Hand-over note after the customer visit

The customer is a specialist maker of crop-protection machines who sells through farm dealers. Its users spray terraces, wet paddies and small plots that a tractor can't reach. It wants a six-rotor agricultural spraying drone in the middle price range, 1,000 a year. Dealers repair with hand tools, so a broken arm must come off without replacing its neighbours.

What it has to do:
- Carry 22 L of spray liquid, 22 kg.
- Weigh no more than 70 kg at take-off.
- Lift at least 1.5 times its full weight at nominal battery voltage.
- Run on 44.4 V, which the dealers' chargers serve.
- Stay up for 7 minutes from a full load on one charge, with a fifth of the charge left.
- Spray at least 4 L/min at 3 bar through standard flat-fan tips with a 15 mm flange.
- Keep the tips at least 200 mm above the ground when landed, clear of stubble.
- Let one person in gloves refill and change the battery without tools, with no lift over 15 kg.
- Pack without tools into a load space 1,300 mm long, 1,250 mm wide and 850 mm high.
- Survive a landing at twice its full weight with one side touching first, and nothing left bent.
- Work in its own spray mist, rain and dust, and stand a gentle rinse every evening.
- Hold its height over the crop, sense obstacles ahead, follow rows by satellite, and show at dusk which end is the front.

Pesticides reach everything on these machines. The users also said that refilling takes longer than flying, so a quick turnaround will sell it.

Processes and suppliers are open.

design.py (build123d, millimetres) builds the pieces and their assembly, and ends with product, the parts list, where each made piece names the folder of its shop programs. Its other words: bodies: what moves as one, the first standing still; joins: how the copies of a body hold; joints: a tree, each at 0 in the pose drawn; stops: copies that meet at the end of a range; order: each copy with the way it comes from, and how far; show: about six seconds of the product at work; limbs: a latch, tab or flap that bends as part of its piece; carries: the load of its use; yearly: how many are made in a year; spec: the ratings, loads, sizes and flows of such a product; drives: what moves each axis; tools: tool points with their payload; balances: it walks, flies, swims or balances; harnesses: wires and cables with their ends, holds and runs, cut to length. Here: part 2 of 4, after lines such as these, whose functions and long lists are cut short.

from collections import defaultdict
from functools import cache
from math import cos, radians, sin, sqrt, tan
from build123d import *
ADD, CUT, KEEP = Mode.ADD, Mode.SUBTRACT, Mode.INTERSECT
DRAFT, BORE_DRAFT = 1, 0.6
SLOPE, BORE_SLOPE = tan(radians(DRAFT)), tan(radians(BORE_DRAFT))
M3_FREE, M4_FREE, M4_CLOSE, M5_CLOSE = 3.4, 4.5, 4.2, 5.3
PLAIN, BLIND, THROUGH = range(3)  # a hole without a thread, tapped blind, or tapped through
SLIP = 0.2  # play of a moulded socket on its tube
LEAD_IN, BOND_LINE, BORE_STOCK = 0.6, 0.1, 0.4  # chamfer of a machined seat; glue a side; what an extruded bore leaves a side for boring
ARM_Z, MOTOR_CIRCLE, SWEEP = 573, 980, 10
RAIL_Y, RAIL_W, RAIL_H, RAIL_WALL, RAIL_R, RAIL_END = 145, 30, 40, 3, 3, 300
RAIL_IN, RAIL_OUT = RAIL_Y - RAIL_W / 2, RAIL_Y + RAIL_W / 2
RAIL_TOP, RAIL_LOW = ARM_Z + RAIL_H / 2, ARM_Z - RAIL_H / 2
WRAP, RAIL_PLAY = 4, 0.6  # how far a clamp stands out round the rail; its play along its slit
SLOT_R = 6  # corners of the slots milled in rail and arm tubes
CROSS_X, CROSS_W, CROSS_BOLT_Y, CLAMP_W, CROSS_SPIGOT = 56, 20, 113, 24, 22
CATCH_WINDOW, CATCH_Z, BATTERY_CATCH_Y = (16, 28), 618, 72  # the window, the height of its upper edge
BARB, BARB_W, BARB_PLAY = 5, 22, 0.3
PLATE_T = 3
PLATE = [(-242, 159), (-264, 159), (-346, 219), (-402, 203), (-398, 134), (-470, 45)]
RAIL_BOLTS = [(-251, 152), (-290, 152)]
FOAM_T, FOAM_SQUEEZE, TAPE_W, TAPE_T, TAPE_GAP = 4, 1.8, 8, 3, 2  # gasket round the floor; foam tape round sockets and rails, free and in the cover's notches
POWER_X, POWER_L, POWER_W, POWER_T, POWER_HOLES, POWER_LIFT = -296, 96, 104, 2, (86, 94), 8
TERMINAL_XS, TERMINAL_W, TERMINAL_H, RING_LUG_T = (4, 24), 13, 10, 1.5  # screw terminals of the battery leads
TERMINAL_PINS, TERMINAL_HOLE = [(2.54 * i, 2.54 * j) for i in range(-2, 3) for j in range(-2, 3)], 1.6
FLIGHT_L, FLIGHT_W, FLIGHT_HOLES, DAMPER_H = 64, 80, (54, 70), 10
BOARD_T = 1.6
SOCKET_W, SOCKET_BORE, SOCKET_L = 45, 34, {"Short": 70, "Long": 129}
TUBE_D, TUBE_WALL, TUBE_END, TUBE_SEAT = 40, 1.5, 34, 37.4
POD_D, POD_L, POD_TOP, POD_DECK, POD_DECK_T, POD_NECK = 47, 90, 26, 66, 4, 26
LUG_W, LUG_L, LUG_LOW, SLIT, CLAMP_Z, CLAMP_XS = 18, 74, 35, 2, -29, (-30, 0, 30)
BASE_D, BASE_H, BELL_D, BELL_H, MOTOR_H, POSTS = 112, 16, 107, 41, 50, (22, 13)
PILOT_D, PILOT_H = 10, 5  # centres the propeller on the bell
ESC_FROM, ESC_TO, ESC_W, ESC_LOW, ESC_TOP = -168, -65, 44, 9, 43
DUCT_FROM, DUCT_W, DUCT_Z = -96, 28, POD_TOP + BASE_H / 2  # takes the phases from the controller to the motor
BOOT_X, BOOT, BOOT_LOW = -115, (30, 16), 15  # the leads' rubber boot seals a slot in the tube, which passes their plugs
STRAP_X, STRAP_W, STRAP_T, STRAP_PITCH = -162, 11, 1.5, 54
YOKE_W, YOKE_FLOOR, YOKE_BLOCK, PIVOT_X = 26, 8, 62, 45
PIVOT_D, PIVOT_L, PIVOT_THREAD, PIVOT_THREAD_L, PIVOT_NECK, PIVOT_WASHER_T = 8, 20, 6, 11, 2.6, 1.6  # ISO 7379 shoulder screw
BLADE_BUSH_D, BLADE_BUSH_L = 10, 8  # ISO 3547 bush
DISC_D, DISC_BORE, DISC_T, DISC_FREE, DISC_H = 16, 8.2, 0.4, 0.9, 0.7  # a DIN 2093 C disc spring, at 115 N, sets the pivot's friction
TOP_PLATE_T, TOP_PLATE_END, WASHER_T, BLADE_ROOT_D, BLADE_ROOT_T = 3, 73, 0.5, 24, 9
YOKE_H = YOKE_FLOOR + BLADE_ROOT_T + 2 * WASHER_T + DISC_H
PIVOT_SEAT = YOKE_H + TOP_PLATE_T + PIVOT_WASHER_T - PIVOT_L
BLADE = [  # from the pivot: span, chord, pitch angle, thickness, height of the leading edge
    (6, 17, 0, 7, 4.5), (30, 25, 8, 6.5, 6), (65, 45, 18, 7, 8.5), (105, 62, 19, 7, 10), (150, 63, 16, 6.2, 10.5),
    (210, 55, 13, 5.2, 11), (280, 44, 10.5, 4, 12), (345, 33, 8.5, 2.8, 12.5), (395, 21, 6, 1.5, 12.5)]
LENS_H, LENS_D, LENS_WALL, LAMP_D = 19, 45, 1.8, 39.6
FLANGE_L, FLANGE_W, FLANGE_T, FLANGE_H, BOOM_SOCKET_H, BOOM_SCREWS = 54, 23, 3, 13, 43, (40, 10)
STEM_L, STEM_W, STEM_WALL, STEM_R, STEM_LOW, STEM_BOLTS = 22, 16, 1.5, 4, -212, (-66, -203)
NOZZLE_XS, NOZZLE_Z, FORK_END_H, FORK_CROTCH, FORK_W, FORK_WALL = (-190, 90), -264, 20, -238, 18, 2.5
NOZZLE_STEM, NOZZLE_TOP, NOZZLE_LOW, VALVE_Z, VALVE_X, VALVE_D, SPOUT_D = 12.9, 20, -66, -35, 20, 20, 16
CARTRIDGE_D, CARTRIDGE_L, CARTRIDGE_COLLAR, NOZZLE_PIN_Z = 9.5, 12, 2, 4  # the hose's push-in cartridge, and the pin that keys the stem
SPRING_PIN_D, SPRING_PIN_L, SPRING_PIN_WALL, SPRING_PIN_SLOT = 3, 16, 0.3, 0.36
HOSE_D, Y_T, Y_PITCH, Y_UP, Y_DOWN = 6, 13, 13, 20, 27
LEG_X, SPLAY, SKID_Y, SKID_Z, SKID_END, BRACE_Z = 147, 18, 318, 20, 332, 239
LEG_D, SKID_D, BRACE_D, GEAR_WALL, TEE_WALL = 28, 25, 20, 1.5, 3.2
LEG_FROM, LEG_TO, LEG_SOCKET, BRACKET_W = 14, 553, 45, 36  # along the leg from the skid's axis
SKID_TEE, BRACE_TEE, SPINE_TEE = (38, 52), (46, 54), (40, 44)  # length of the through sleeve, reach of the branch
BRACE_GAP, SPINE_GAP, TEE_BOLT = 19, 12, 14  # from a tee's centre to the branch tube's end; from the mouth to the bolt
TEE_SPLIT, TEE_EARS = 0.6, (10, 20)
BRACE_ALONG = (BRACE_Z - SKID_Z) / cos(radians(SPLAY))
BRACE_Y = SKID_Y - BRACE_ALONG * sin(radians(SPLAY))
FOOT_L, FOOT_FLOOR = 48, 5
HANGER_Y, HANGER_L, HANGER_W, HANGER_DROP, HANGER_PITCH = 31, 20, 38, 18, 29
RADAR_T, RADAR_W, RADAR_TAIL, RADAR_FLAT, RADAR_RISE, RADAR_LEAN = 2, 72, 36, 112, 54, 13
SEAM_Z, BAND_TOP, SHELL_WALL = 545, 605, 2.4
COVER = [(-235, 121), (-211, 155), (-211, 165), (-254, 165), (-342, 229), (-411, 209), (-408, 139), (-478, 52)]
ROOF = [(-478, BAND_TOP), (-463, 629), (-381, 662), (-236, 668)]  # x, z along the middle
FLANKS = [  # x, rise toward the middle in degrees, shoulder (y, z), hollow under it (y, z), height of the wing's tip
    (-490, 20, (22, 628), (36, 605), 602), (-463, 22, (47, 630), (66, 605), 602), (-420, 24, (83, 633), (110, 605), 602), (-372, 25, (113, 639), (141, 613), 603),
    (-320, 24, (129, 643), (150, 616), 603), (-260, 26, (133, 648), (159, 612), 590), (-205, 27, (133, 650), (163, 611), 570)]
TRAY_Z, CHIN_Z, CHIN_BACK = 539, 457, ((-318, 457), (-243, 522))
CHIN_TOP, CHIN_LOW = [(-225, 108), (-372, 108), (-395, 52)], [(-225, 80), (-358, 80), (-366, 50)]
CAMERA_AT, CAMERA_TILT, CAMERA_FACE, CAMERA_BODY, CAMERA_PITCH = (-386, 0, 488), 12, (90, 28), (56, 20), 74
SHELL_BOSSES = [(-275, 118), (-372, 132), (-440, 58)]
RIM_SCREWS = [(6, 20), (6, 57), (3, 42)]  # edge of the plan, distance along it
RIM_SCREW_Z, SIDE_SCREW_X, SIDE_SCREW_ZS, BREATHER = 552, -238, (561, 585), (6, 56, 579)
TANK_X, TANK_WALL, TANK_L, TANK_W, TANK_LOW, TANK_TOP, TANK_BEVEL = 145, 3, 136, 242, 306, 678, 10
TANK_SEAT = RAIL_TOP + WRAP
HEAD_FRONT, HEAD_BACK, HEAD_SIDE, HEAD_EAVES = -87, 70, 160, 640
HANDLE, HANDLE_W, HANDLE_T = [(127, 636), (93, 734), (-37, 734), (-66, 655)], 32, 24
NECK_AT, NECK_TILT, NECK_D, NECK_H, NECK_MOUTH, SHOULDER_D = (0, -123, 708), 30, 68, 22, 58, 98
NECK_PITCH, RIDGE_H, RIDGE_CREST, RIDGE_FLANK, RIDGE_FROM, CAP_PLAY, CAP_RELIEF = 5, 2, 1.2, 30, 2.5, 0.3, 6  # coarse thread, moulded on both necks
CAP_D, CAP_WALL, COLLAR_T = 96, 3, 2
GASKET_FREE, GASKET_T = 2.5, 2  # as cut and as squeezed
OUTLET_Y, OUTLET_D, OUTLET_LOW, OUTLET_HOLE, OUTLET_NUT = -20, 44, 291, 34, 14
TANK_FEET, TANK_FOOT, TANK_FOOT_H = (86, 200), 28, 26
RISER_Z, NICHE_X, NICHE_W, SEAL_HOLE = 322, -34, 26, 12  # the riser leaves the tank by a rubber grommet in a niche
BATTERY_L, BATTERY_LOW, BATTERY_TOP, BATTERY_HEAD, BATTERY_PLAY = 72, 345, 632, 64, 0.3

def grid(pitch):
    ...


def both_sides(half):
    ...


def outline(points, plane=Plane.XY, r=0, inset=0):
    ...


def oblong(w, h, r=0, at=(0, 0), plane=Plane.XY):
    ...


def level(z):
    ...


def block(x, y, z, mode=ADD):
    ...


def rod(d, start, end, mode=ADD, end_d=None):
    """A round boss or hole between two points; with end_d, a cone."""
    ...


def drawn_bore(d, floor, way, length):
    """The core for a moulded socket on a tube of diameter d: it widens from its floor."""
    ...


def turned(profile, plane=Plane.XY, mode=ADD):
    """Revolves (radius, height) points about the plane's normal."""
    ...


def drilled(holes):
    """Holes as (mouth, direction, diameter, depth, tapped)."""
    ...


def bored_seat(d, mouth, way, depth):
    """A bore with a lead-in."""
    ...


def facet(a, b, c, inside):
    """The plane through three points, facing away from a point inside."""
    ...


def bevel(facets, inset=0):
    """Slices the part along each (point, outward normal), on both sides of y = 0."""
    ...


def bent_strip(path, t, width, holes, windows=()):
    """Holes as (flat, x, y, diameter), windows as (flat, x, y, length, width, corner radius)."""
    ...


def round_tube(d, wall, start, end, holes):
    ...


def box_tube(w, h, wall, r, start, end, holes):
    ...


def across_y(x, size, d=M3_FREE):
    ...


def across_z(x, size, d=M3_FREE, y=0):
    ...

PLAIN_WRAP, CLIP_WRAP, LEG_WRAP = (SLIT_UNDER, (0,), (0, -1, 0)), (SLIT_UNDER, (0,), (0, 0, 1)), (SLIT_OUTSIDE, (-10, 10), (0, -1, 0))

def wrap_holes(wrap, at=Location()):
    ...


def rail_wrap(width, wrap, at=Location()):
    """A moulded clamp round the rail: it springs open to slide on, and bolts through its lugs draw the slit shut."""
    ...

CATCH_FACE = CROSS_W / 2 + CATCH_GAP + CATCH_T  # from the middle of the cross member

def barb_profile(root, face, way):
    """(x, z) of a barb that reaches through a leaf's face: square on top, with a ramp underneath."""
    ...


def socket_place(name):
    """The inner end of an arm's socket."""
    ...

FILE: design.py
def make_speed_controller():
    length, middle = ESC_TO - ESC_FROM, (ESC_FROM + ESC_TO) / 2
    with BuildPart() as esc:
        extrude(oblong(length, ESC_W, 2, (middle, 0), level(ESC_LOW)), ESC_TOP - ESC_LOW)
        extrude(oblong(length - 3, ESC_W - 3, 0, (middle, 0), level(ESC_TOP)), 5, taper=35)
        extrude(oblong(42, ESC_W - 10, 0, (ESC_FROM + 26, 0), level(ESC_TOP + 5)), 4, taper=35)
        for y in range(-12, 13, 6):
            block((ESC_FROM + 52, ESC_TO - 8), (y - 1.5, y + 1.5), (ESC_TOP + 1, ESC_TOP + 6), CUT)  # cooling fins
        extrude(oblong(STRAP_W, STRAP_PITCH + 8, 3, (STRAP_X, 0), level(ESC_LOW)), 9)
        rod(TUBE_D, (ESC_FROM - 1, 0, 0), (ESC_TO + 1, 0, 0), CUT)
        extrude(oblong(DUCT_W, BASE_H, 2, (0, DUCT_Z), Plane.YZ), ESC_TO)
        extrude(oblong(DUCT_W - 6, BASE_H - 3, 2, (0, DUCT_Z), Plane.YZ), DUCT_FROM, mode=CUT)
        rod(BASE_D, (0, 0, 0), (0, 0, ESC_TOP), CUT)
        extrude(oblong(BOOT[0] - 0.1, BOOT[1] - 0.1, SLOT_R, (BOOT_X, 0), level(BOOT_LOW)), TUBE_D / 2 + 2 - BOOT_LOW)  # drawn as squeezed into its slot
        for side in (1, -1):
            rod(3, (STRAP_X, side * STRAP_PITCH / 2, 0), (STRAP_X, side * STRAP_PITCH / 2, ESC_TOP), CUT)
    return esc.part


STRAP_EAR, STRAP_R = 9, 1.5
PAD_D, PAD_FREE, PAD_T = 8, 3, 2.3  # with its ears seated, the strap squeezes a rubber pad onto the tube
STRAP_HALF, STRAP_LEG = TUBE_D / 2 + STRAP_T + STRAP_R + STRAP_EAR, ESC_LOW + PAD_T - STRAP_T - STRAP_R
STRAP = ([(STRAP_EAR, -90, STRAP_R), (STRAP_LEG, 180, TUBE_D / 2), (STRAP_LEG, -90, STRAP_R), (STRAP_EAR, 0, 0)], STRAP_T, STRAP_W,
         [(0, STRAP_HALF - STRAP_PITCH / 2, 0, M3_FREE), (3, STRAP_EAR - STRAP_HALF + STRAP_PITCH / 2, 0, M3_FREE)])


def make_controller_strap():
    return bent_strip(*STRAP)


def make_strap_pad():
    with BuildPart() as pad:
        rod(PAD_D, (0, 0, 0), (0, 0, -PAD_FREE))
        fillet(pad.edges().sort_by(Axis.Z)[0], 0.8)
    return pad.part


PIVOT_FREE = 6.2
PLATE_PIVOTS = [((s * PIVOT_X, 0, TOP_PLATE_T), (0, 0, -1), PIVOT_D, TOP_PLATE_T) for s in (1, -1)]


def make_blade_yoke():
    with BuildPart() as yoke:
        extrude(oblong(2 * PIVOT_X + YOKE_W, YOKE_W, YOKE_W / 2), YOKE_H)
        for side in (1, -1):
            block((side * YOKE_BLOCK / 2, side * 2 * PIVOT_X), (-YOKE_W, YOKE_W), (YOKE_FLOOR, YOKE_H), CUT)
            bored_seat(PIVOT_D, (side * PIVOT_X, 0, YOKE_FLOOR), (0, 0, -1), YOKE_FLOOR - PIVOT_SEAT)
        with Locations((PIVOT_X, 0), (-PIVOT_X, 0)):
            Hole(PIVOT_FREE / 2)
        with Locations(*grid(POSTS)):
            Hole(M4_FREE / 2)
        bored_seat(PILOT_D, (0, 0, 0), (0, 0, 1), YOKE_H)
    return yoke.part


def make_blade_plate(pivots=PLATE_PIVOTS):
    half = [(TOP_PLATE_END, 6), (PIVOT_X + 6, YOKE_W / 2), (PIVOT_X - 9, YOKE_W / 2), (PIVOT_X - 17, YOKE_W / 2 - 1)]
    with BuildPart() as plate:
        extrude(outline(both_sides([*half, *((-x, y) for x, y in reversed(half))]), r=4), TOP_PLATE_T)
        drilled([(*pivot, PLAIN) for pivot in pivots])
        with Locations(*grid(POSTS)):
            Hole(M4_FREE / 2)
        Hole(PILOT_D / 2)
    return plate.part


def blade(hand):
    """hand: 1 turns anticlockwise seen from above, its leading edge toward +y."""
    sections = []
    for span, chord, pitch, thick, high in BLADE:
        back, up = Vector(0, -hand * cos(radians(pitch)), -sin(radians(pitch))), Vector(0, -hand * sin(radians(pitch)), cos(radians(pitch)))
        nose = Vector(span, hand * min(chord / 2, 0.25 * chord + 6), high)
        upper, lower = ([nose + back * chord * u + up * thick * v for u, v in side] for side in (
            [(0, 0), (0.06, 0.3), (0.3, 0.56), (0.65, 0.42), (1, 0)], [(1, 0), (0.65, -0.26), (0.3, -0.44), (0.06, -0.26), (0, 0)]))
        sections.append(Face(Wire([Edge.make_spline(side, parameters=at) for side, at in ((upper, [0, 0.12, 0.36, 0.68, 1]), (lower, [0, 0.32, 0.64, 0.88, 1]))])))
    with BuildPart() as vane:
        loft(sections)
        rod(BLADE_ROOT_D, (0, 0, 0), (0, 0, BLADE_ROOT_T))
        rod(BLADE_BUSH_D, (0, 0, 0), (0, 0, BLADE_ROOT_T), CUT)
    return vane.part


def make_anticlockwise_blade():
    return blade(1)


def make_clockwise_blade():
    return blade(-1)


def flat_ring(outer, inner, t):
    with BuildPart() as ring:
        with BuildSketch():
            Circle(outer / 2)
            Circle(inner / 2, mode=CUT)
        extrude(amount=t)
    return ring.part


def make_blade_washer():
    return flat_ring(20, PIVOT_D + 0.2, WASHER_T)


def make_blade_bush():
    return flat_ring(BLADE_BUSH_D + 0.06, PIVOT_D + 0.03, BLADE_BUSH_L)


def make_blade_shim():  # takes the disc spring's outer edge
    return flat_ring(DISC_D + 2, DISC_BORE, WASHER_T)


def make_disc_spring():  # unloaded
    with BuildPart() as disc:
        turned([(DISC_D / 2, 0), (DISC_D / 2, DISC_T), (DISC_BORE / 2, DISC_FREE), (DISC_BORE / 2, DISC_FREE - DISC_T)])
    return disc.part


def make_pivot_washer():  # ISO 7089; it keeps the relief under the bolt's head out of the plate
    return flat_ring(16, PIVOT_D + 0.4, PIVOT_WASHER_T)


def make_pivot_bolt():
    """z from the end of the shoulder."""
    r, m, top = PIVOT_D / 2 - 0.015, PIVOT_THREAD / 2, PIVOT_L + 5.5
    with BuildPart() as bolt:
        turned([(0, -PIVOT_THREAD_L), (m - 0.6, -PIVOT_THREAD_L), (m, 0.6 - PIVOT_THREAD_L), (m, -PIVOT_NECK), (m - 0.7, -PIVOT_NECK), (m - 0.7, 0),
                (r - 0.2, 0), (r, 0.2), (r, PIVOT_L), (6.5, PIVOT_L), (6.5, top - 0.5), (6, top), (0, top)])
        with BuildSketch(level(top)):
            RegularPolygon(2, 6, major_radius=False)
        extrude(amount=-3.3, mode=CUT)
    return bolt.part


LENS_SPIGOT = POD_L / 2 - TUBE_END - BOARD_T


def make_lens():
    r = TUBE_D / 2
    with BuildPart() as lens:
        turned([(0, -LENS_SPIGOT), (r - 0.2, -LENS_SPIGOT), (r - 0.1, 0), (r + 1, 0), (r + 0.5, LENS_H - 4), (r - 3, LENS_H), (9, LENS_H), (7, LENS_H - 5), (0, LENS_H - 5)])
        for lobe in PolarLocations(LENS_D / 2 - 6, 8).local_locations:
            turned([(0, 0), (6, 0), (5.6, LENS_H - 4), (3, LENS_H - 1), (0, LENS_H - 1)], Plane(lobe))
        turned([(0, -LENS_SPIGOT), (r - LENS_WALL, -LENS_SPIGOT), (r - LENS_WALL - 0.3, LENS_H - 5), (r - 4.5, LENS_H - 2.5), (10.5, LENS_H - 2.5), (8.5, LENS_H - 7.3), (0, LENS_H - 7.3)], mode=CUT)
    return lens.part


def make_lamp_board():
    with BuildPart() as board:
        rod(LAMP_D, (0, 0, 0), (0, 0, BOARD_T))
    return board.part


def bare_board(length, width, t, holes):
    with BuildPart() as board:
        extrude(oblong(length, width, 3), t)
        with Locations(*grid(holes)):
            Hole(1.6)
    return board.part


def make_power_board():
    blank = bare_board(POWER_L, POWER_W, POWER_T, POWER_HOLES)
    with BuildPart() as board:
        add(blank)
        with Locations(*((x, 0) for x in TERMINAL_XS)), Locations(*TERMINAL_PINS):
            Hole(TERMINAL_HOLE / 2)
    return board.part


def make_power_terminal():
    with BuildPart() as terminal:
        extrude(oblong(TERMINAL_W, TERMINAL_W, 0.5), TERMINAL_H)
        rod(6, (0, 0, 0.5), (0, 0, TERMINAL_H), CUT)
        with Locations(*TERMINAL_PINS):
            Box(1, 1, POWER_T + 1, align=(Align.CENTER, Align.CENTER, Align.MAX))
    return terminal.part


def make_flight_board():
    return bare_board(FLIGHT_L, FLIGHT_W, BOARD_T, FLIGHT_HOLES)


# ---------------------------------------------------------------- booms and nozzles

BOOM_SOCKET_HOLES = [((0, FLANGE_W / 2, -LUG_LOW - STEM_BOLTS[0]), (0, -1, 0), M3_FREE, FLANGE_W, PLAIN)]


def make_boom_socket(holes=BOOM_SOCKET_HOLES):
    """Built upside down: z runs down from the pod."""
    wall = 2.6
    with BuildPart() as socket:
        extrude(oblong(FLANGE_L, FLANGE_W, 3), FLANGE_H, taper=DRAFT)
        extrude(oblong(FLANGE_L - 2 * wall, FLANGE_W - 2 * wall, 1, plane=level(FLANGE_T)), FLANGE_H, taper=-DRAFT, mode=CUT)
        extrude(oblong(STEM_L + 6.6, STEM_W + 6.6, STEM_R + 2), BOOM_SOCKET_H, taper=BORE_DRAFT)
        extrude(oblong(STEM_L + SLIP / 2, STEM_W + SLIP / 2, STEM_R, plane=level(FLANGE_T)), BOOM_SOCKET_H, taper=-BORE_DRAFT, mode=CUT)
        with Locations(*grid(BOOM_SCREWS)):
            Hole(M3_FREE / 2)
        drilled(holes)
    return socket.part


BOOM_STEM = (STEM_W, STEM_L, STEM_WALL, STEM_R, STEM_LOW, -LUG_LOW - FLANGE_T, [across_y(z, STEM_W) for z in STEM_BOLTS])
FORK_HOLES = [((0, STEM_W / 2, STEM_BOLTS[1]), (0, -1, 0), M3_FREE, STEM_W, PLAIN), *(((x, 0, NOZZLE_Z), (0, 0, 1), NOZZLE_STEM + 0.1, FORK_END_H, PLAIN) for x in NOZZLE_XS),
              *(((x + s * NOZZLE_STEM / 2, FORK_W / 2, NOZZLE_Z + NOZZLE_PIN_Z), (0, -1, 0), SPRING_PIN_D, FORK_W, PLAIN) for x, s in zip(NOZZLE_XS, (1, -1)))]
FORK_SPIGOT, FORK_PEG = 24, 13
FORK_UNDERSIDE = [(NOZZLE_XS[0] - 60, NOZZLE_Z), (NOZZLE_XS[0] + FORK_W / 2, NOZZLE_Z), (0, FORK_CROTCH), (NOZZLE_XS[1] - FORK_W / 2, NOZZLE_Z), (NOZZLE_XS[1] + 60, NOZZLE_Z)]


def make_boom_stem():
    return box_tube(*BOOM_STEM)


def fork_body(inset):
    """The two arms of the boom, reaching down to the nozzles' level; with an inset, the channel inside them."""
    (a, b), top = NOZZLE_XS, NOZZLE_Z + FORK_END_H
    length = b - a + (-NOZZLE_STEM - 4.6 if inset else FORK_W)
    with BuildPart() as body:
        extrude(oblong(length, FORK_W - 2 * inset, 2 if inset else FORK_W / 2, ((a + b) / 2, 0), level(NOZZLE_Z)), STEM_LOW - NOZZLE_Z, taper=DRAFT)
        back = [(a - FORK_W, top), (a + FORK_W / 2, top), (-STEM_L / 2 - 1, STEM_LOW), (STEM_L / 2 + 1, STEM_LOW), (b - FORK_W / 2, top), (b + FORK_W, top), (b + FORK_W, 0), (a - FORK_W, 0)]
        extrude(outline([(x, z - inset) for x, z in back], Plane.XZ), FORK_W, both=True, mode=CUT)
        less = 2 * (STEM_WALL + inset) + SLIP / 2
        extrude(oblong(STEM_L - less, STEM_W - less, max(STEM_R - less / 2, 1), plane=level(STEM_LOW - 2 * inset)), FORK_SPIGOT + inset, taper=BORE_DRAFT)
    return body.part


def make_boom_fork(holes=FORK_HOLES):
    outer, channel = fork_body(0), fork_body(FORK_WALL)
    with BuildPart() as fork:
        add(outer)
        add(channel, mode=CUT)
        extrude(outline(FORK_UNDERSIDE[1:4], Plane.XZ), FORK_W, both=True, mode=CUT)
        for x, inward in zip(NOZZLE_XS, (1, -1)):
            turned([(0, 0), (2.8, 0), (2.6, 5), (1.6, 5.5), (1.4, 8), (0, 8)], Plane((x + inward * FORK_PEG, 0, NOZZLE_Z + FORK_END_H)))
            rod(NOZZLE_STEM - 0.5, (x, 0, NOZZLE_Z), (x, 0, NOZZLE_Z + FORK_END_H), CUT, NOZZLE_STEM - 1)
        drilled(holes)
    return fork.part


LUG_D, LUG_AT, LUG_DETENT, VALVE_TURN, CAP_TURN = 3, 5, 0.15, 32, 37  # bayonets of cap and valve
VALVE_PLANE = Plane((0, 0, VALVE_Z), x_dir=(0, 0, 1), z_dir=(1, 0, 0))


def bayonet_slots(reach):
    """Two L-shaped slots that open toward +z, each with a long ramp up to a detent; z = 0 is the end of the spigot."""
    r, entry = LUG_D / 2, (3.4, 7.9)
    low, seat = LUG_AT - r - 0.4, LUG_AT + r
    slot = [(-r - 0.1, low), (entry[1], low), (entry[1], 12), (entry[0], 12), (entry[0], seat + 0.35), (1.2, seat - LUG_DETENT), (0.5, seat), (-r - 0.1, seat)]
    with BuildPart() as cutter:
        extrude(outline(slot, Plane.XZ.offset(1)), reach)
    return [cutter.part, cutter.part.rotate(Axis.Z, 180)]


def nozzle_ports(past=0):
    """Liquid comes down the upper bore into a ring chamber, lifts the valve's diaphragm, and leaves by the seat in its middle."""
    with BuildPart() as inlet:
        seat, r = NOZZLE_TOP - CARTRIDGE_L, CARTRIDGE_D / 2
        turned([(0, VALVE_Z + 4), (2.5, VALVE_Z + 4), (3, seat), (r - CARTRIDGE_L * BORE_SLOPE, seat), (r, NOZZLE_TOP), (r + 1, NOZZLE_TOP + 1 + past), (0, NOZZLE_TOP + 1 + past)])
    with BuildPart() as outlet:
        turned([(0, VALVE_Z + 2.2), (3.7, VALVE_Z + 2.2), (4.4, NOZZLE_LOW), (6, NOZZLE_LOW - 1 - past), (0, NOZZLE_LOW - 1 - past)])
    with BuildPart() as chamber:
        turned([(0, 0), (1.5, 0), (1.75, VALVE_X), (3.6, VALVE_X), (3.9, 7), (7.3, 7), (7.6, VALVE_X), (9, VALVE_X + 1 + past), (0, VALVE_X + 1 + past)], VALVE_PLANE)
        rod(2.6, (0, 0, VALVE_Z + 5.6), (8, 0, VALVE_Z + 5.6), end_d=2.8)
        add([inlet.part, outlet.part], mode=CUT)
    return inlet.part, outlet.part, chamber.part


def make_nozzle_body():
    ports = nozzle_ports()
    with BuildPart() as body:
        turned([(0, NOZZLE_TOP), (NOZZLE_STEM / 2 - 0.5, NOZZLE_TOP), (NOZZLE_STEM / 2, NOZZLE_TOP - 0.5), (NOZZLE_STEM / 2, 0), (7.6, 0), (7, -16), (10.5, -16.3), (10.5, -18), (6.5, -18.3),
                (6.5, NOZZLE_LOW + 14), (SPOUT_D / 2, NOZZLE_LOW + 11), (SPOUT_D / 2, NOZZLE_LOW), (0, NOZZLE_LOW)])
        turned([(0, 0), (4, 0), (4.5, 4), (VALVE_D / 2, 5.3), (VALVE_D / 2, VALVE_X), (0, VALVE_X)], VALVE_PLANE)
        for plane, d in ((VALVE_PLANE.offset(VALVE_X - LUG_AT), VALVE_D), (level(NOZZLE_LOW + LUG_AT), SPOUT_D)):
            for side in (1, -1):
                rod(LUG_D + 0.2, plane.origin, plane.origin + (0, side * (d / 2 + 2.2), 0), end_d=LUG_D - 0.1)
        for side in (1, -1):
            rod(SPRING_PIN_D, (-NOZZLE_STEM / 2, 0, NOZZLE_PIN_Z), (-NOZZLE_STEM / 2, side * NOZZLE_STEM / 2, NOZZLE_PIN_Z), CUT, SPRING_PIN_D + 0.2)
        for port in ports:
            add(port, mode=CUT)
    return body.part


def make_hose_cartridge():
    """Its barbs, which bite into the nozzle's bore, are left off."""
    r = CARTRIDGE_D / 2 + 0.04
    with BuildPart() as cartridge:
        turned([(2, -CARTRIDGE_L), (r - CARTRIDGE_L * BORE_SLOPE, -CARTRIDGE_L), (r, 0), (4, 0), (4, 1), (5, 1), (5, CARTRIDGE_COLLAR), (2, CARTRIDGE_COLLAR)])
    return cartridge.part


TIP_FLANGE, TIP_FLANGE_T, TIP_D = 15, 2, 9
TIP_GASKET_T = 2.2  # as squeezed
TIP_SEAT = -TIP_GASKET_T - TIP_FLANGE_T


def make_tip_gasket():
    return flat_ring(TIP_FLANGE, TIP_D, GASKET_FREE)


def make_nozzle_cap():
    slots = bayonet_slots(20)
    with BuildPart() as cap:
        turned([(SPOUT_D / 2 + 0.2, 11), (10, 11), (11.2, 8), (11.6, -9), (9, -9), (8.8, -7), (TIP_D / 2 + 0.1, -7), (TIP_D / 2 + 0.1, TIP_SEAT), (SPOUT_D / 2 + 0.04, TIP_SEAT)])
        for side in (1, -1):
            extrude(oblong(3, 7, 1, (0, side * 13.5), level(-9)), 11, taper=DRAFT)
        add(slots, mode=CUT)
    return cap.part


def make_fan_tip():
    with BuildPart() as tip:
        turned([(2.5, 0), (TIP_FLANGE / 2, 0), (TIP_FLANGE / 2, -TIP_FLANGE_T), (TIP_D / 2, -TIP_FLANGE_T), (TIP_D / 2, -8), (0.5, -8), (0.5, -5), (2.5, -3)])
        block((-TIP_D, TIP_D), (-0.5, 0.5), (-8, -6.5), CUT)
    return tip.part


def make_drip_valve():
    slots = [slot.rotate(Axis.Y, 180) for slot in bayonet_slots(20)]
    with BuildPart() as valve:
        turned([(VALVE_D / 2 + 0.05, -9), (12.5, -9), (12.5, 5), (9, 7), (8.5, 15), (5, 16), (4.5, 22), (0, 22), (0, 1.5), (7.5, 1.5), (7.5, 0), (VALVE_D / 2 + 0.05, 0)])
        with Locations((0, 0, 1)), PolarLocations(13, 6):
            Box(3, 3, 7)
        add(slots, mode=CUT)
    return valve.part


def make_hose_y():
    with BuildPart() as fitting:
        rod(Y_T, (0, 0, 4), (0, 0, Y_UP - 3))
        rod(Y_T - 2, (0, 0, Y_UP - 3), (0, 0, Y_UP))
        block((-Y_PITCH / 2, Y_PITCH / 2), (-Y_T / 2, Y_T / 2), (-8, 9))
        for side in (1, -1):
            rod(Y_T - 1, (side * Y_PITCH / 2, 0, 9), (side * Y_PITCH / 2, 0, 3 - Y_DOWN))
            rod(Y_T - 2, (side * Y_PITCH / 2, 0, 3 - Y_DOWN), (side * Y_PITCH / 2, 0, -Y_DOWN))
            rod(4, (side * Y_PITCH / 2, 0, 7.5), (side * Y_PITCH / 2, 0, -Y_DOWN), CUT)
        rod(3.6, (-Y_PITCH / 2, 0, 5), (Y_PITCH / 2, 0, 5), CUT)
        rod(4, (0, 0, 5), (0, 0, Y_UP), CUT)
        rod(3.2, (0, -Y_T, 0), (0, Y_T, 0), CUT)
    return fitting.part


# ---------------------------------------------------------------- landing gear

LEG_PLACE = Pos(0, -SKID_Y, SKID_Z) * Rot(-SPLAY, 0, 0)  # a left leg: z runs up it from the skid's axis
LEG = (LEG_D, GEAR_WALL, LEG_FROM, LEG_TO, [across_y(SKID_TEE[1] - TEE_BOLT, LEG_D), across_z(BRACE_ALONG, LEG_D), across_z(LEG_TO - LEG_SOCKET + TEE_BOLT, LEG_D)])
SKID = (SKID_D, GEAR_WALL, -SKID_END, SKID_END, [across_y(s * LEG_X, SKID_D) for s in (1, -1)])
BRACE_BOLT_Y, SPINE_BOLT_X = BRACE_Y - BRACE_TEE[1] + TEE_BOLT, LEG_X - SPINE_TEE[1] + TEE_BOLT
BRACE = (BRACE_D, GEAR_WALL, BRACE_GAP - BRACE_Y, BRACE_Y - BRACE_GAP, [across_z(0, BRACE_D), *(across_y(s * BRACE_BOLT_Y, BRACE_D) for s in (1, -1))])
SPINE = (BRACE_D, GEAR_WALL, SPINE_GAP - LEG_X, LEG_X - SPINE_GAP, [across_z(s * SPINE_BOLT_X, BRACE_D) for s in (1, -1)])
TEES = {  # through tube, its sleeve's length, reach of the branch, branch tube, where that ends, its lean toward +x
    "Skid": (SKID_D, *SKID_TEE, LEG_D, LEG_FROM, 0),
    "Brace": (LEG_D, *BRACE_TEE, BRACE_D, BRACE_GAP, SPLAY),
    "Spine": (BRACE_D, *SPINE_TEE, BRACE_D, SPINE_GAP, 0)}


def make_leg():
    return round_tube(*LEG)


def make_skid():
    return round_tube(*SKID)


def make_brace():
    return round_tube(*BRACE)


def make_spine():
    return round_tube(*SPINE)


def bolt_seat(d):
    """From a tube's axis to the flats under its cross bolt's head and nut."""
    return d / 2 + TEE_WALL + 0.8


def tee_bores(d, length, reach, branch, floor, lean, past=0):
    way = Vector(sin(radians(lean)), 0, cos(radians(lean)))
    through = [drawn_bore(d, (0, 0, 0), (side, 0, 0), length + past) for side in (1, -1)]
    relief = Solid.make_cone(min(branch, d) / 2 - 2, branch / 2 - 1, floor - 3, Plane(way * 3, z_dir=way))
    return through, drawn_bore(branch, way * floor, way, reach + past) + relief - through


def tee(d, length, reach, branch, floor, lean, play=True, ears=False):
    way, across = Vector(sin(radians(lean)), 0, cos(radians(lean))), Vector(0, 1, 0)
    bolts = ((Vector(), d), (way * (reach - TEE_BOLT), branch))
    with BuildPart() as fitting:
        turned(both_sides([(0, length / 2), (d / 2 + TEE_WALL, length / 2 - 0.8)]), Plane.YZ)
        r = branch / 2 + TEE_WALL
        turned([(0, 0), (min(r, d / 2 + TEE_WALL) - 1, 0), (r, floor - 3), (r, reach - 1), (r - 1, reach), (0, reach)], Plane((0, 0, 0), x_dir=across.cross(way), z_dir=way))
        for at, size in bolts:
            for side in (1, -1):
                rod(11, at, at + across * side * bolt_seat(size), end_d=8)
        for (at, size), long in zip(bolts, TEE_EARS if ears else ()):
            for side in (1, -1):  # beside the nuts
                extrude(oblong(2.8, long, 1, (side * 6.6, 0), Plane(at + across * (size / 2 - 4), x_dir=(1, 0, 0), z_dir=across)), TEE_WALL + 9, taper=DRAFT)
        if play:
            through, socket = tee_bores(d, length, reach, branch, floor, lean)
            add([*through, socket], mode=CUT)
        else:
            rod(2 * r + 2, way * (reach - 8), way * (reach - 1.5))  # collar
            extrude(oblong(length - 10, 10, 2, (0, -d / 2 - TEE_WALL), Plane.XZ), 3, both=True, taper=DRAFT)  # flange along the seam
            rod(d, (-length, 0, 0), (length, 0, 0), CUT)
            rod(branch, (0, 0, 0), way * reach, CUT)
        for at, size in bolts:
            rod(M3_FREE, at - across * size, at + across * size, CUT)
    return fitting.part


def make_skid_tee():
    return tee(*TEES["Skid"], ears=True)


def brace_tee_half(side):
    """The slanted tee is two shells, which its bolts draw onto the tubes."""
    whole = tee(*TEES["Brace"], play=False)
    with BuildPart() as half:
        add(whole)
        split(bisect_by=Plane((0, side * TEE_SPLIT / 2, 0), z_dir=(0, side, 0)))
    return half.part


def tee_shell_core():
    """The steel in a shell's two seats, which runs out past its mouths."""
    length, reach = BRACE_TEE
    with BuildPart() as core:
        rod(LEG_D + 2, (-2 * length, 0, 0), (2 * length, 0, 0))
        rod(BRACE_D + 2, (0, 0, 0), Vector(sin(radians(SPLAY)), 0, cos(radians(SPLAY))) * 2 * reach)
    return core.part


def make_left_tee_shell():
    return brace_tee_half(1)


def make_right_tee_shell():
    return brace_tee_half(-1)


def make_spine_tee():
    return tee(*TEES["Spine"])


BRACKET_RAIL = (LEG_PLACE * Pos(0, 0, LEG_TO)).inverse() * Pos(0, -RAIL_Y, ARM_Z)  # the rail, seen from the leg's upper end
BRACKET_HOLES = wrap_holes(LEG_WRAP, BRACKET_RAIL)


def leg_bore(past=0):
    """The leg's socket, and the relief above its seat."""
    with BuildPart() as bore:
        rod(LEG_D - 2, (0, 0, 0), (0, 0, 11), end_d=LEG_D - 3)
        split(bisect_by=Plane(BRACKET_RAIL).offset(0.8 - RAIL_H / 2 - WRAP), keep=Keep.BOTTOM)
        add(drawn_bore(LEG_D, (0, 0, 0), (0, 0, -1), LEG_SOCKET + past))
    return bore.part


def make_leg_bracket(holes=BRACKET_HOLES):
    d, bolt_z, bore = LEG_D + 2 * TEE_WALL, TEE_BOLT - LEG_SOCKET, leg_bore()
    with BuildPart() as bracket:
        rod(d, (0, 0, -LEG_SOCKET), (0, 0, 11))
        for side in (1, -1):
            rod(11, (0, 0, bolt_z), (side * bolt_seat(LEG_D), 0, bolt_z), end_d=8)
        rail_wrap(BRACKET_W, LEG_WRAP, BRACKET_RAIL)
        add(bore, mode=CUT)
        rod(M3_FREE, (-d, 0, bolt_z), (d, 0, bolt_z), CUT)
        drilled(holes)
    return bracket.part


def make_skid_foot():
    """The bore is 3% under the skid's size."""
    r = SKID_D / 2 - 0.35
    with BuildPart() as foot:
        turned([(0, FOOT_FLOOR), (SKID_Z - 2, FOOT_FLOOR), (SKID_Z, FOOT_FLOOR - 2), (SKID_Z, -5), (r + 2.8, -30), (r + 2.3, FOOT_FLOOR - FOOT_L), (r, FOOT_FLOOR - FOOT_L), (r, 0), (0, 0)])
    return foot.part


HANGER_TOP, HANGER_BORE = 9, BRACE_D + 0.1
HANGER_HOLES = [((0, HANGER_PITCH / 2, -HANGER_DROP), (0, 0, 1), M3_FREE, HANGER_DROP - SLIT / 2, PLAIN),
                ((0, HANGER_PITCH / 2, HANGER_TOP), (0, 0, -1), 3, HANGER_TOP - SLIT / 2, THROUGH), ((0, -HANGER_PITCH / 2, -HANGER_DROP), (0, 0, 1), 3, 9, BLIND)]


def hanger_section():
    with BuildSketch(Plane.YZ) as section:
        with Locations((0, HANGER_TOP)):
            RectangleRounded(HANGER_W, HANGER_TOP + HANGER_DROP, 2, align=(Align.CENTER, Align.MAX))
        Circle(BRACE_D / 2 + 3.5)
        Circle(HANGER_BORE / 2 - BORE_STOCK, mode=CUT)
    return section.sketch


def make_radar_hanger():
    with BuildPart() as hanger:
        extrude(hanger_section(), HANGER_L / 2, both=True)
        for end in (1, -1):
            bored_seat(HANGER_BORE, (end * HANGER_L / 2, 0, 0), (-end, 0, 0), HANGER_L / 2)
        block((-HANGER_L, HANGER_L), (0, HANGER_W), (-SLIT / 2, SLIT / 2), CUT)
        drilled(HANGER_HOLES)
    return hanger.part


# The bracket starts behind the brace and runs forward, then folds up
TERRAIN_X, TERRAIN_SCREWS, OBSTACLE_UP, OBSTACLE_SCREWS = 36, (58, 40), 30, (32, 50)

RADAR_BRACKET = ([(RADAR_FLAT, 90 + RADAR_LEAN, 3), (RADAR_RISE, 0, 0)], RADAR_T, RADAR_W, [
    *((0, RADAR_TAIL + x, y, M3_FREE) for x, y in grid((HANGER_PITCH, 2 * HANGER_Y))),
    *((0, TERRAIN_X + x, y, M3_FREE) for x, y in grid(TERRAIN_SCREWS)),
    *((1, OBSTACLE_UP + x, y, M3_FREE) for x, y in grid(OBSTACLE_SCREWS))])


def make_radar_bracket():
    return bent_strip(*RADAR_BRACKET)


def sensor_box(length, width, high, screws, socket):
    with BuildPart() as box:
        extrude(oblong(length, width, 7), high)
        chamfer(box.edges().group_by(Axis.Z)[-1], 2)
        block((0, socket), (-13, 13), (2, high - 3))
        for x, y in grid(screws):
            rod(3, (x, y, 0), (x, y, 8), CUT)
    return box.part


TERRAIN_SOCKET, OBSTACLE_SOCKET = -38, 37


def make_terrain_radar():
    case = sensor_box(70, 54, 14, TERRAIN_SCREWS, TERRAIN_SOCKET)
    with BuildPart() as radar:
        add(case)
        with Locations(*((x, y, 14) for x, y in grid(TERRAIN_SCREWS))):
            CounterBoreHole(M3_FREE / 2, 3.3, 14 - UNIT_FLANGE)
    return radar.part


def make_obstacle_radar():
    return sensor_box(68, 74, 17, OBSTACLE_SCREWS, OBSTACLE_SOCKET)


# ---------------------------------------------------------------- covers

def rim_place(edge, along, z):
    """A point on the cover's side wall, z pointing out of it."""
    a, b = Vector(COVER[edge]), Vector(COVER[edge + 1])
    way = (b - a).normalized()
    out = Vector(way.Y, -way.X)
    return Plane(a + way * along - out * (z - SEAM_Z) * SLOPE + (0, 0, z), x_dir=way, z_dir=out)


def either_side(plane):
    flip = lambda v: Vector(v.X, -v.Y, v.Z)
    return [plane, Plane(flip(plane.origin), x_dir=-flip(plane.x_dir), z_dir=flip(plane.z_dir))]


RIM_PLACES = [p for edge, along in RIM_SCREWS for p in either_side(rim_place(edge, along, RIM_SCREW_Z))]
SIDE_PLACES = [p for z in SIDE_SCREW_ZS for p in either_side(rim_place(2, COVER[2][0] - SIDE_SCREW_X, z))]
BREATHERS = either_side(rim_place(*BREATHER))
COVER_HOLES = [(tuple(p.origin + p.z_dir * 0.2), tuple(-p.z_dir), d, 5, PLAIN) for places, d in ((RIM_PLACES, 2.5), (SIDE_PLACES, 2.9), (BREATHERS, 7)) for p in places]


@cache
def cover_body(inset):
    """A hump with a faceted roof, whose flanks flow out into two low wings; with an inset, the room inside."""
    sections = []
    for x, rise, shoulder, hollow, tip in FLANKS:
        shoulder, hollow, tip = ((y - 0.55 * inset, z - inset) for y, z in (shoulder, hollow, (240, tip)))
        peak = (0, shoulder[1] + shoulder[0] * tan(radians(rise)) + 0.15 * inset)
        with BuildSketch(Plane.YZ.offset(x + 0.6 * inset)) as section:
            with BuildLine():
                Line(peak, shoulder)
                Bezier(shoulder, hollow, hollow, hollow, tip)
                Polyline(tip, (tip[0], SEAM_Z - 5), (0, SEAM_Z - 5))
                mirror(about=Plane.YZ)
            make_face()
        sections.append(section.sketch)
    roof = [Plane((a[0], 0, a[1]), x_dir=(b[0] - a[0], 0, b[1] - a[1]), z_dir=(a[1] - b[1], 0, b[0] - a[0])) for a, b in zip(ROOF, ROOF[1:])]
    with BuildPart() as body:
        loft(sections)
        bevel([(plane.origin, plane.z_dir) for plane in roof], inset)
        extrude(outline(both_sides(COVER), level(SEAM_Z), 4, inset), 130, taper=DRAFT, mode=KEEP)
        if not inset:  # sunk panel on the hood and roof
            for plane, half in zip(roof[1:], ([(20, 24), (100, 44)], [(-12, 39), (160, 76)])):
                extrude(outline(both_sides(half), plane.offset(-0.6), 5), 1, taper=-60, mode=CUT)
    return body.part


def make_cover(holes=COVER_HOLES):
    outer, room, top = cover_body(0), cover_body(SHELL_WALL), RAIL_H / 2 + TAPE_GAP
    with BuildPart() as cover:
        add(outer)
        add(room, mode=CUT)
        for name in ("nose", "front left", "front right"):
            notch = [(s * (SOCKET_W / 2 + TAPE_GAP + k), z) for s, k, z in ((1, 0.3, -30), (1, -0.2, top), (-1, -0.2, top), (-1, 0.3, -30))]
            extrude(outline(notch, Plane(socket_place(name) * Plane.YZ.offset(40).location)), 50, mode=CUT)
        for side in (1, -1):
            notch = [(side * RAIL_Y + s * (RAIL_W / 2 + TAPE_GAP + k), ARM_Z + z) for s, k, z in ((1, 0.2, -30), (1, -0.4, top), (-1, -0.4, top), (-1, 0.2, -30))]
            extrude(outline(notch, Plane.YZ.offset(COVER[0][0] - 5)), 40, mode=CUT)
            pad = [(SIDE_SCREW_X + x, side * y) for x, y in ((-2.5, RAIL_OUT + 0.4), (2.5, RAIL_OUT + 0.4), (2.5, RAIL_OUT + 2.9), (-2.5, RAIL_OUT + 2.9))]
            extrude(outline(pad, level(RAIL_LOW + 2)), 90, taper=-BORE_DRAFT)  # bears on the rail under the side screws
        add(outer, mode=KEEP)
        drilled(holes)
    return cover.part


CAMERA_PLANE = Plane(CAMERA_AT, x_dir=(0, -1, 0), z_dir=(-cos(radians(CAMERA_TILT)), 0, -sin(radians(CAMERA_TILT))))


@cache
def belly_body(inset, camera):
    """A shallow tray with the chin under it; with an inset, the room inside."""
    with BuildPart() as chin:
        loft([outline(both_sides(CHIN_LOW), level(CHIN_Z + inset), 10, inset * 0.7), outline(both_sides(CHIN_TOP), level(TRAY_Z + 4), 10, inset * 1.1)], ruled=True)
        if camera:
            w, h = CAMERA_FACE[0] / 2 + 5, CAMERA_FACE[1] / 2 + 5
            extrude(outline([(-w, -h), (w, -h), (w + 3, 80), (-w - 3, 80)], CAMERA_PLANE.offset(-inset), h, inset), 45, dir=(1, 0, -0.1))
        bevel([((0, 0, TRAY_Z + 4), (0, 0, 1))])
    with BuildPart() as body:
        extrude(outline(both_sides(COVER), level(SEAM_Z), 4, inset), TRAY_Z + inset - SEAM_Z, taper=DRAFT)
        add(chin.part)
    return body.part


def chin_opening():
    """The chin is open toward the tank, for the pump and its hoses."""
    (x0, z0), (x1, z1) = CHIN_BACK
    with BuildPart() as opening:
        way = [(2 * x0 - x1, 2 * z0 - z1), (x1, z1), (x1 + 1, SEAM_Z + 1), (x1 + 40, SEAM_Z + 1), (x1 + 40, 2 * z0 - z1)]
        extrude(outline(way, Plane.XZ), CHIN_TOP[0][1] + 4, both=True)
    return opening.part


TAB_W, TAB_L, TAB_TOP = 4.8, 7.4, RIM_SCREW_Z + 4  # posts for the cover's screws
BELLY_HOLES = [(tuple(p.origin - p.z_dir * SHELL_WALL), tuple(-p.z_dir), 1.7, TAB_L + 0.5, PLAIN) for p in RIM_PLACES]
CAMERA_HOLES = [(tuple(CAMERA_PLANE.from_local_coords((s * CAMERA_PITCH / 2, 0, 0))), tuple(-CAMERA_PLANE.z_dir), M3_FREE, SHELL_WALL + 1, PLAIN) for s in (1, -1)]


def camera_window(length):
    with BuildPart() as window:
        extrude(oblong(CAMERA_BODY[0] + 1, CAMERA_BODY[1] + 2, 3, plane=CAMERA_PLANE.offset(-SHELL_WALL - 0.5)), length, dir=(-1, 0, 0))
    return window.part


def belly(camera, holes):
    outer, room, opening, window = belly_body(0, camera), belly_body(SHELL_WALL, camera), chin_opening(), camera_window(5)
    floor, seat = TRAY_Z + 1, RAIL_LOW - PLATE_T
    with BuildPart() as shell:
        add(outer)
        add(room, mode=CUT)
        add(opening, mode=CUT)
        for p in RIM_PLACES:
            at = p.origin - p.z_dir * (SHELL_WALL + TAB_L / 2 - 0.1)
            extrude(oblong(TAB_W, TAB_L, plane=Plane((at.X, at.Y, floor), x_dir=p.x_dir)), TAB_TOP - floor, taper=BORE_DRAFT)
        for x, y in both_sides(SHELL_BOSSES):
            rod(12.5, (x, y, floor), (x, y, seat), end_d=11)
            rod(8.5, (x, y, TRAY_Z), (x, y, seat - SHELL_WALL), CUT, 7)
            rod(M3_FREE, (x, y, floor), (x, y, seat), CUT)
        if camera:
            add(window, mode=CUT)
        drilled(holes)
    return shell.part


def make_nose_belly():
    return belly(True, BELLY_HOLES + CAMERA_HOLES)


def make_tail_belly():
    return belly(False, BELLY_HOLES)


def make_hub_gasket():
    """Stuck under the rim of the lower plate, it wipes the cover's wall and shuts the boards' room off from the pump's."""
    with BuildPart() as gasket:
        extrude(outline(both_sides(COVER), r=4, inset=SHELL_WALL - FOAM_SQUEEZE), FOAM_T)
        extrude(outline(both_sides(PLATE), inset=6), FOAM_T, mode=CUT)
        with Locations(*both_sides(RAIL_BOLTS)):
            Hole(5)
        for p in RIM_PLACES:
            extrude(oblong(TAB_W, 2 * (SHELL_WALL + TAB_L), plane=Plane((p.origin.X, p.origin.Y, 0), x_dir=p.x_dir)), FOAM_T, mode=CUT)
    return gasket.part


SOCKET_TAPE_X = {"Centre": 60.5, "Front": 58.5, "Rear": 58.5}  # from the socket's inner end


def make_socket_tape():
    with BuildPart() as tape:
        extrude(oblong(SOCKET_W + 2 * TAPE_T, RAIL_H + 2 * TAPE_T, 2, plane=Plane.YZ), TAPE_W)
        extrude(oblong(SOCKET_W, RAIL_H, 1, plane=Plane.YZ), TAPE_W, mode=CUT)
    return tape.part


RAIL_TAPE = [(-227, 126), (-211, 149), (-211, 164)]  # its edge follows the cover's back wall


def make_rail_tape():
    with BuildPart() as tape:
        extrude(oblong(RAIL_W + 2 * TAPE_T, RAIL_H + 2 * TAPE_T, RAIL_R, (RAIL_Y, 0), Plane.YZ), -RAIL_END)
        extrude(oblong(RAIL_W, RAIL_H, RAIL_R, (RAIL_Y, 0), Plane.YZ), -RAIL_END, mode=CUT)
        extrude(outline([*RAIL_TAPE, *((x - TAPE_W, y) for x, y in reversed(RAIL_TAPE))]), RAIL_H, both=True, mode=KEEP)
    return tape.part


def make_vent_patch():
    with BuildPart() as patch:
        rod(12.7, (0, 0, 0), (0, 0, -0.3))
    return patch.part


CAMERA_DEPTH, BEZEL_T = 20, 6


def make_camera():
    with BuildPart() as camera:
        extrude(oblong(*CAMERA_FACE, CAMERA_FACE[1] / 2), BEZEL_T)
        chamfer(camera.edges().group_by(Axis.Z)[-1], 1)
        extrude(oblong(*CAMERA_BODY, 3), -CAMERA_DEPTH)
        turned([(0, BEZEL_T), (9, BEZEL_T), (9, BEZEL_T + 7), (7, BEZEL_T + 7), (6.5, BEZEL_T + 6), (0, BEZEL_T + 7.5)])
        for side in (1, -1):
            rod(8, (side * 27, 0, 2), (side * 27, 0, BEZEL_T), CUT, 17)  # lamp reflectors
            rod(3, (side * CAMERA_PITCH / 2, 0, 0), (side * CAMERA_PITCH / 2, 0, 4.5), CUT)
    return camera.part


# ---------------------------------------------------------------- tanks

NECK = Plane(NECK_AT, x_dir=(1, 0, 0), z_dir=(0, -sin(radians(NECK_TILT)), cos(radians(NECK_TILT))))
OUTLET = Plane((0, OUTLET_Y, OUTLET_LOW), x_dir=(1, 0, 0), z_dir=(0, 0, -1))
FRONT_GROOVES, GROOVE_TOP = [(-97, -61, 7), (-42, 2, 18), (44, 86, 7)], 485  # from y, to y, depth; where the first one's arch ends it
RISER_FLOOR = FRONT_GROOVES[1][2] - TANK_L / 2
BACK_GROOVE = (-56, 56, 10)
TICK_LOW, TICK_PITCH, TICKS = 354, 86, 3  # level marks
HANDLE_FEET = [(-58, (56, 66, 660), (27, 19, 690), 5), (102, (64, 78, 648), (27, 19, 690), 6)]  # y, lower and upper section, lean
HANDLE_WEB = [(-85, 680), (-52, 680), (-45, 711), (-72, 711), (-85, 700)]  # between handle and neck
SIDE_BAND = (44, 2.5)  # raised, as a sunk band would lock in the mould


def thread_turns(d, turns, play=0):
    """Turns of the ridge on a neck whose mouth is at z = 0; with play, of the groove in its cap. They end on the mould's parting."""
    crest, half, foot = d / 2 + RIDGE_H + play, (RIDGE_CREST + play) / 2, RIDGE_H + 0.4
    section = both_sides([(crest - foot, half + foot * tan(radians(RIDGE_FLANK))), (crest, half)])
    with BuildPart() as turn:
        with BuildLine() as path:
            Helix(NECK_PITCH, NECK_PITCH, crest)
        sweep(outline(section, Plane.XZ), path.line, is_frenet=True)
    return [Pos(0, 0, -RIDGE_FROM - k * NECK_PITCH) * Rot(0, 0, 90) * turn.part for k in turns]


def cap_bore(d, mouth, blank):
    """(radius, height) from a cap's floor to its mouth; the moulded blank has stock and draft, and no relief for the thread."""
    r = d / 2 + CAP_PLAY
    if blank:
        return [(r - 0.4, GASKET_T), (r - 0.15, mouth)]
    return [(r, GASKET_T), (r, 0), (r + RIDGE_H + 0.1, 0), (r + RIDGE_H + 0.1, -CAP_RELIEF), (r, -CAP_RELIEF), (r, mouth)]


@cache
def tank_body(inset):
    """With an inset, the room inside."""
    x, y, c, inside = TANK_L / 2, TANK_W / 2, TANK_BEVEL, (0, 0, 620)
    with BuildPart() as head:
        block((-100, 100), (-170, 170), (580, 690))
        bevel([((HEAD_FRONT, 0, 0), (-1, 0, 0)), ((HEAD_BACK, 0, 0), (1, 0, 0)), ((0, HEAD_SIDE, 0), (0, 1, 0)), ((0, 0, TANK_SEAT), (0, 0, -1)), ((0, 0, TANK_TOP), (0, 0, 1)),
               facet((0, HEAD_SIDE, HEAD_EAVES), (0, 100, TANK_TOP), (1, 100, TANK_TOP), inside),
               *(f for end, side, top in ((HEAD_FRONT, -60, -55), (HEAD_BACK, 48, 50)) for f in (
                   facet((end, 120, 0), (side, HEAD_SIDE, 0), (side, HEAD_SIDE, 1), inside), facet((end, 0, 660), (end, 1, 660), (top, 0, TANK_TOP), inside),
                   facet((end, 120, HEAD_EAVES), (side, HEAD_SIDE, HEAD_EAVES - 2), (top, 98, TANK_TOP), inside)))], inset)
        fillet(head.edges(), 7 - inset)
    with BuildPart() as arch:
        a, b, deep = FRONT_GROOVES[0]
        wide, front = b - a - 4 + 2 * inset, Plane.YZ.offset(inset + 0.2 - x)
        extrude(oblong(b - a + 6 + inset, TANK_SEAT + 24 - GROOVE_TOP, at=((a + b) / 2, (TANK_SEAT - 8 + GROOVE_TOP) / 2), plane=front), deep + 1)
        extrude(oblong(wide, 100 + 2 * inset, wide / 2, ((a + b) / 2, GROOVE_TOP - 50), front), deep + 1, mode=CUT)
    with BuildPart() as body:
        plan = [(c - x, -y), (-x, c - y)]
        for a, b, deep in FRONT_GROOVES:
            plan += [(-x, a), (deep - x, a + 7), (deep - x, b - 7), (-x, b)]
        wide, high = SIDE_BAND
        flank = [(-wide / 2, y), (8 - wide / 2, y + high), (wide / 2 - 8, y + high), (wide / 2, y)]
        plan += [(-x, y - c), (c - x, y), *flank, (x - c, y), (x, y - c), (x, c - y), (x - c, -y), *((u, -v) for u, v in reversed(flank))]
        extrude(outline(plan, level(TANK_LOW + inset), 6, inset), TANK_SEAT + 10 - TANK_LOW - inset)
        fillet(body.edges().group_by(Axis.Z)[0], 4 - inset)
        add(head.part)
        add(arch.part)
        if inset:  # the wall rounds off under the head
            rim = [(min(u, x - 1), v) for u, v in (*plan[:2], *plan[6:])]
            extrude(outline(rim, level(TANK_SEAT + inset - 1), 6, inset - 1), 2)
        a, b, deep = BACK_GROOVE
        recess = [(x - deep, a + 6), (x + 30, a - 9), (x + 30, b + 9), (x - deep, b - 6)]
        recess = extrude(outline(recess, level(BATTERY_LOW - 10 - inset), 6, -inset), TANK_TOP, mode=Mode.PRIVATE).solid()
        add(recess.fillet(3 + inset, recess.edges().group_by(Axis.Z)[0]), mode=CUT)  # room for the battery's flange and a hand
        niche = [(-x - 10, TANK_LOW - 10), (NICHE_X, TANK_LOW - 10), (NICHE_X, RISER_Z + 14), (RISER_FLOOR - 8, RISER_Z + 52), (-x - 10, RISER_Z + 52)]
        niche = extrude(outline(niche, Plane.XZ.offset(-OUTLET_Y), 6, -inset), NICHE_W / 2 + inset, both=True, mode=Mode.PRIVATE).solid()
        sides = niche.edges().group_by(Axis.Y)
        add(niche.fillet(3 + inset, [*sides[0], *sides[-1]]), mode=CUT)
        barb = barb_profile(x - deep - 10, TANK_X - CROSS_X - CATCH_FACE, 1)
        extrude(outline(barb, Plane.XZ, inset=inset), BARB_W / 2 - inset, both=True)  # for the latch
        if inset:
            extrude(oblong(BARB_W - 3, CATCH_WINDOW[0] + 1, 1, (0, CATCH_Z - 10), Plane.YZ.offset(x - deep - inset)), 1.2, both=True)
        for k in range(0 if inset else TICKS):
            tick = [(3.4 - x, c - 2.6 - y), (c - 1.8 - x, 2.6 - y), (-x, 2.6 - y), (-x, c - 2.6 - y)]
            extrude(outline(tick, level(TICK_LOW + k * TICK_PITCH)), 0.8, both=True, mode=CUT)
        with BuildLine(Plane.YZ) as grip:
            FilletPolyline(*HANDLE, radius=18)
        sweep(oblong(HANDLE_W - 2 * inset, HANDLE_T - 2 * inset, 9 - inset, plane=Plane(grip.line @ 0, x_dir=(1, 0, 0), z_dir=grip.line % 0)), grip.line)
        for y, (w0, l0, z0), (w1, l1, z1), lean in HANDLE_FEET:
            loft([oblong(w - 2.4 * inset, length - 2.4 * inset, 9 - 1.2 * inset, (0, at), level(z)) for w, length, z, at in ((w0, l0, z0, y), (w1, l1, z1, y + lean))], ruled=True)
        extrude(outline(HANDLE_WEB, Plane.YZ, inset=inset), HANDLE_W / 2 - 2 - inset, both=True)
        rod(SHOULDER_D - 2 * inset, NECK.offset(-NECK_H - inset).origin, NECK.offset(-76).origin)
        for mouth, d, high, turns in ((NECK, NECK_D, NECK_H, (1, 2, 3)), (OUTLET, OUTLET_D, TANK_LOW - OUTLET_LOW, (1, 2))):
            r = d / 2 - inset
            wall = [(r - 1.2, 0), (r, -1.2), (r, 1.5 - high), (r + 2.5, -high - 1)] if inset else [(r, 0), (r, -high - 1)]
            turned([(0, 0), *wall, (0, -high - 1)], mouth.offset(-inset))
            for ridge in [] if inset else thread_turns(d, turns):
                add(mouth.location * ridge)
    return body.part


TANK_HOLES = [(NECK_AT, tuple(-NECK.z_dir), NECK_MOUTH, 2 * TANK_WALL, PLAIN), ((0, OUTLET_Y, OUTLET_LOW), (0, 0, 1), OUTLET_HOLE, 2 * TANK_WALL, PLAIN),
              ((NICHE_X, OUTLET_Y, RISER_Z), (1, 0, 0), SEAL_HOLE, 2 * TANK_WALL, PLAIN)]


def make_tank():
    outer, room = tank_body(0), tank_body(TANK_WALL)
    with BuildPart() as tank:
        add(outer)
        add(room, mode=CUT)
        drilled(TANK_HOLES)
    return tank.part


def make_tank_foot():
    """Built upside down. Welded on, as a two-part tank mould can't form it."""
    with BuildPart() as foot:
        extrude(oblong(TANK_FOOT + 2, TANK_FOOT, 4), TANK_FOOT_H, taper=2)
        extrude(oblong(TANK_FOOT - 5, TANK_FOOT - 7, 1.5, plane=level(3)), TANK_FOOT_H, taper=-BORE_DRAFT, mode=CUT)
        extrude(outline([(-5, 7), (5, 7), (10, 2 * TANK_FOOT_H), (-10, 2 * TANK_FOOT_H)], Plane.XZ, 4), TANK_FOOT, mode=CUT)
    return foot.part


CAP_LOW, CAP_TOP, VENT_D, VENT_CIRCLE = COLLAR_T + 0.5 - NECK_H, GASKET_T + CAP_WALL, 4, 9


def make_filler_cap(blank=False):
    """A threaded skirt inside the one that the hand grips."""
    r, rim, grooves = NECK_D / 2 + RIDGE_H, CAP_D / 2, thread_turns(NECK_D, range(1, 5), CAP_PLAY)
    with BuildPart() as cap:
        turned([(r + 2.6, CAP_LOW), (r + 2.85, GASKET_T), (rim - 2.8, GASKET_T), (rim - 2, CAP_LOW), (rim, CAP_LOW),
                (rim - 0.6, CAP_TOP - 2), (rim - 2.5, CAP_TOP), (0, CAP_TOP), (0, GASKET_T), *cap_bore(NECK_D, CAP_LOW, blank)])
        for groove in [] if blank else grooves:
            add(groove, mode=CUT)
        for spoke in PolarLocations(0, 3, start_angle=-130).local_locations:
            extrude(outline(both_sides([(0, 11), (16, 6), (rim - 16, 6), (rim - 4, 10)]), Plane(spoke * Pos(0, 0, CAP_TOP))), 1, taper=20)
            extrude(oblong(3.2, 18, 1.4, (rim - 0.8, 0), Plane(spoke * Pos(0, 0, CAP_LOW))), CAP_TOP - CAP_LOW - 2, taper=DRAFT)
        rod(VENT_D + 0.1, (0, 0, GASKET_T), (0, 0, CAP_TOP + 1), CUT, VENT_D)
        for vent in PolarLocations(VENT_CIRCLE / 2, 3, start_angle=-130).local_locations:  # air comes in under the valve's umbrella
            rod(2.1, vent.position + (0, 0, GASKET_T), vent.position + (0, 0, CAP_TOP + 1), CUT, 2)
    return cap.part


def make_vent_valve():
    with BuildPart() as valve:
        turned([(0, CAP_TOP + 2.5), (2, CAP_TOP + 2.5), (2.6, CAP_TOP + 1), (VENT_D / 2, CAP_TOP + 1), (VENT_D / 2, GASKET_T), (7, GASKET_T), (6, GASKET_T - 1), (0, GASKET_T - 1.5)])
    return valve.part


def make_filler_gasket():
    return flat_ring(NECK_D + 2 * CAP_PLAY + 0.2, NECK_MOUTH, GASKET_FREE)


STUD_D, STUD_AT = 3.6, (0, -SHOULDER_D / 2 - 1.3, -11)


def make_tether_collar():
    r = SHOULDER_D / 2 + 0.3
    with BuildPart() as collar:
        turned([(NECK_D / 2 + RIDGE_H + CAP_PLAY, 0), (r + 2.2, 0), (r + 2, COLLAR_T), (NECK_D / 2 + RIDGE_H + CAP_PLAY, COLLAR_T)])
        loft([oblong(w, t, at=(0, -r - 1), plane=level(z)) for w, t, z in ((16, 1.8, 0), (11, 1.2, -17))])
        rod(STUD_D, STUD_AT, Vector(STUD_AT) - (0, 5, 0), end_d=STUD_D - 0.6)
    return collar.part


def make_outlet_cap(blank=False):
    """z from the end of the tank's outlet."""
    r, seat, grooves = OUTLET_D / 2 + RIDGE_H + 2.6, OUTLET_HOLE / 2, thread_turns(OUTLET_D, range(1, 4), CAP_PLAY)
    with BuildPart() as cap:
        turned([(r + 0.3, -OUTLET_NUT), (r, CAP_TOP - 1), (r - 1, CAP_TOP), (0, CAP_TOP), (0, GASKET_T + 0.5), (seat - 1, GASKET_T + 0.5), (seat, GASKET_T),
                *cap_bore(OUTLET_D, -OUTLET_NUT, blank)])
        for groove in [] if blank else grooves:
            add(groove, mode=CUT)
        for rib in PolarLocations(r + 0.8, 8).local_locations:
            extrude(oblong(4, 3, 1, plane=Plane(rib * Pos(0, 0, -OUTLET_NUT))), OUTLET_NUT + CAP_TOP - 1.5, taper=DRAFT)
    return cap.part


def make_outlet_gasket():
    return flat_ring(OUTLET_D + 2 * CAP_PLAY + 0.4, OUTLET_HOLE, GASKET_FREE)
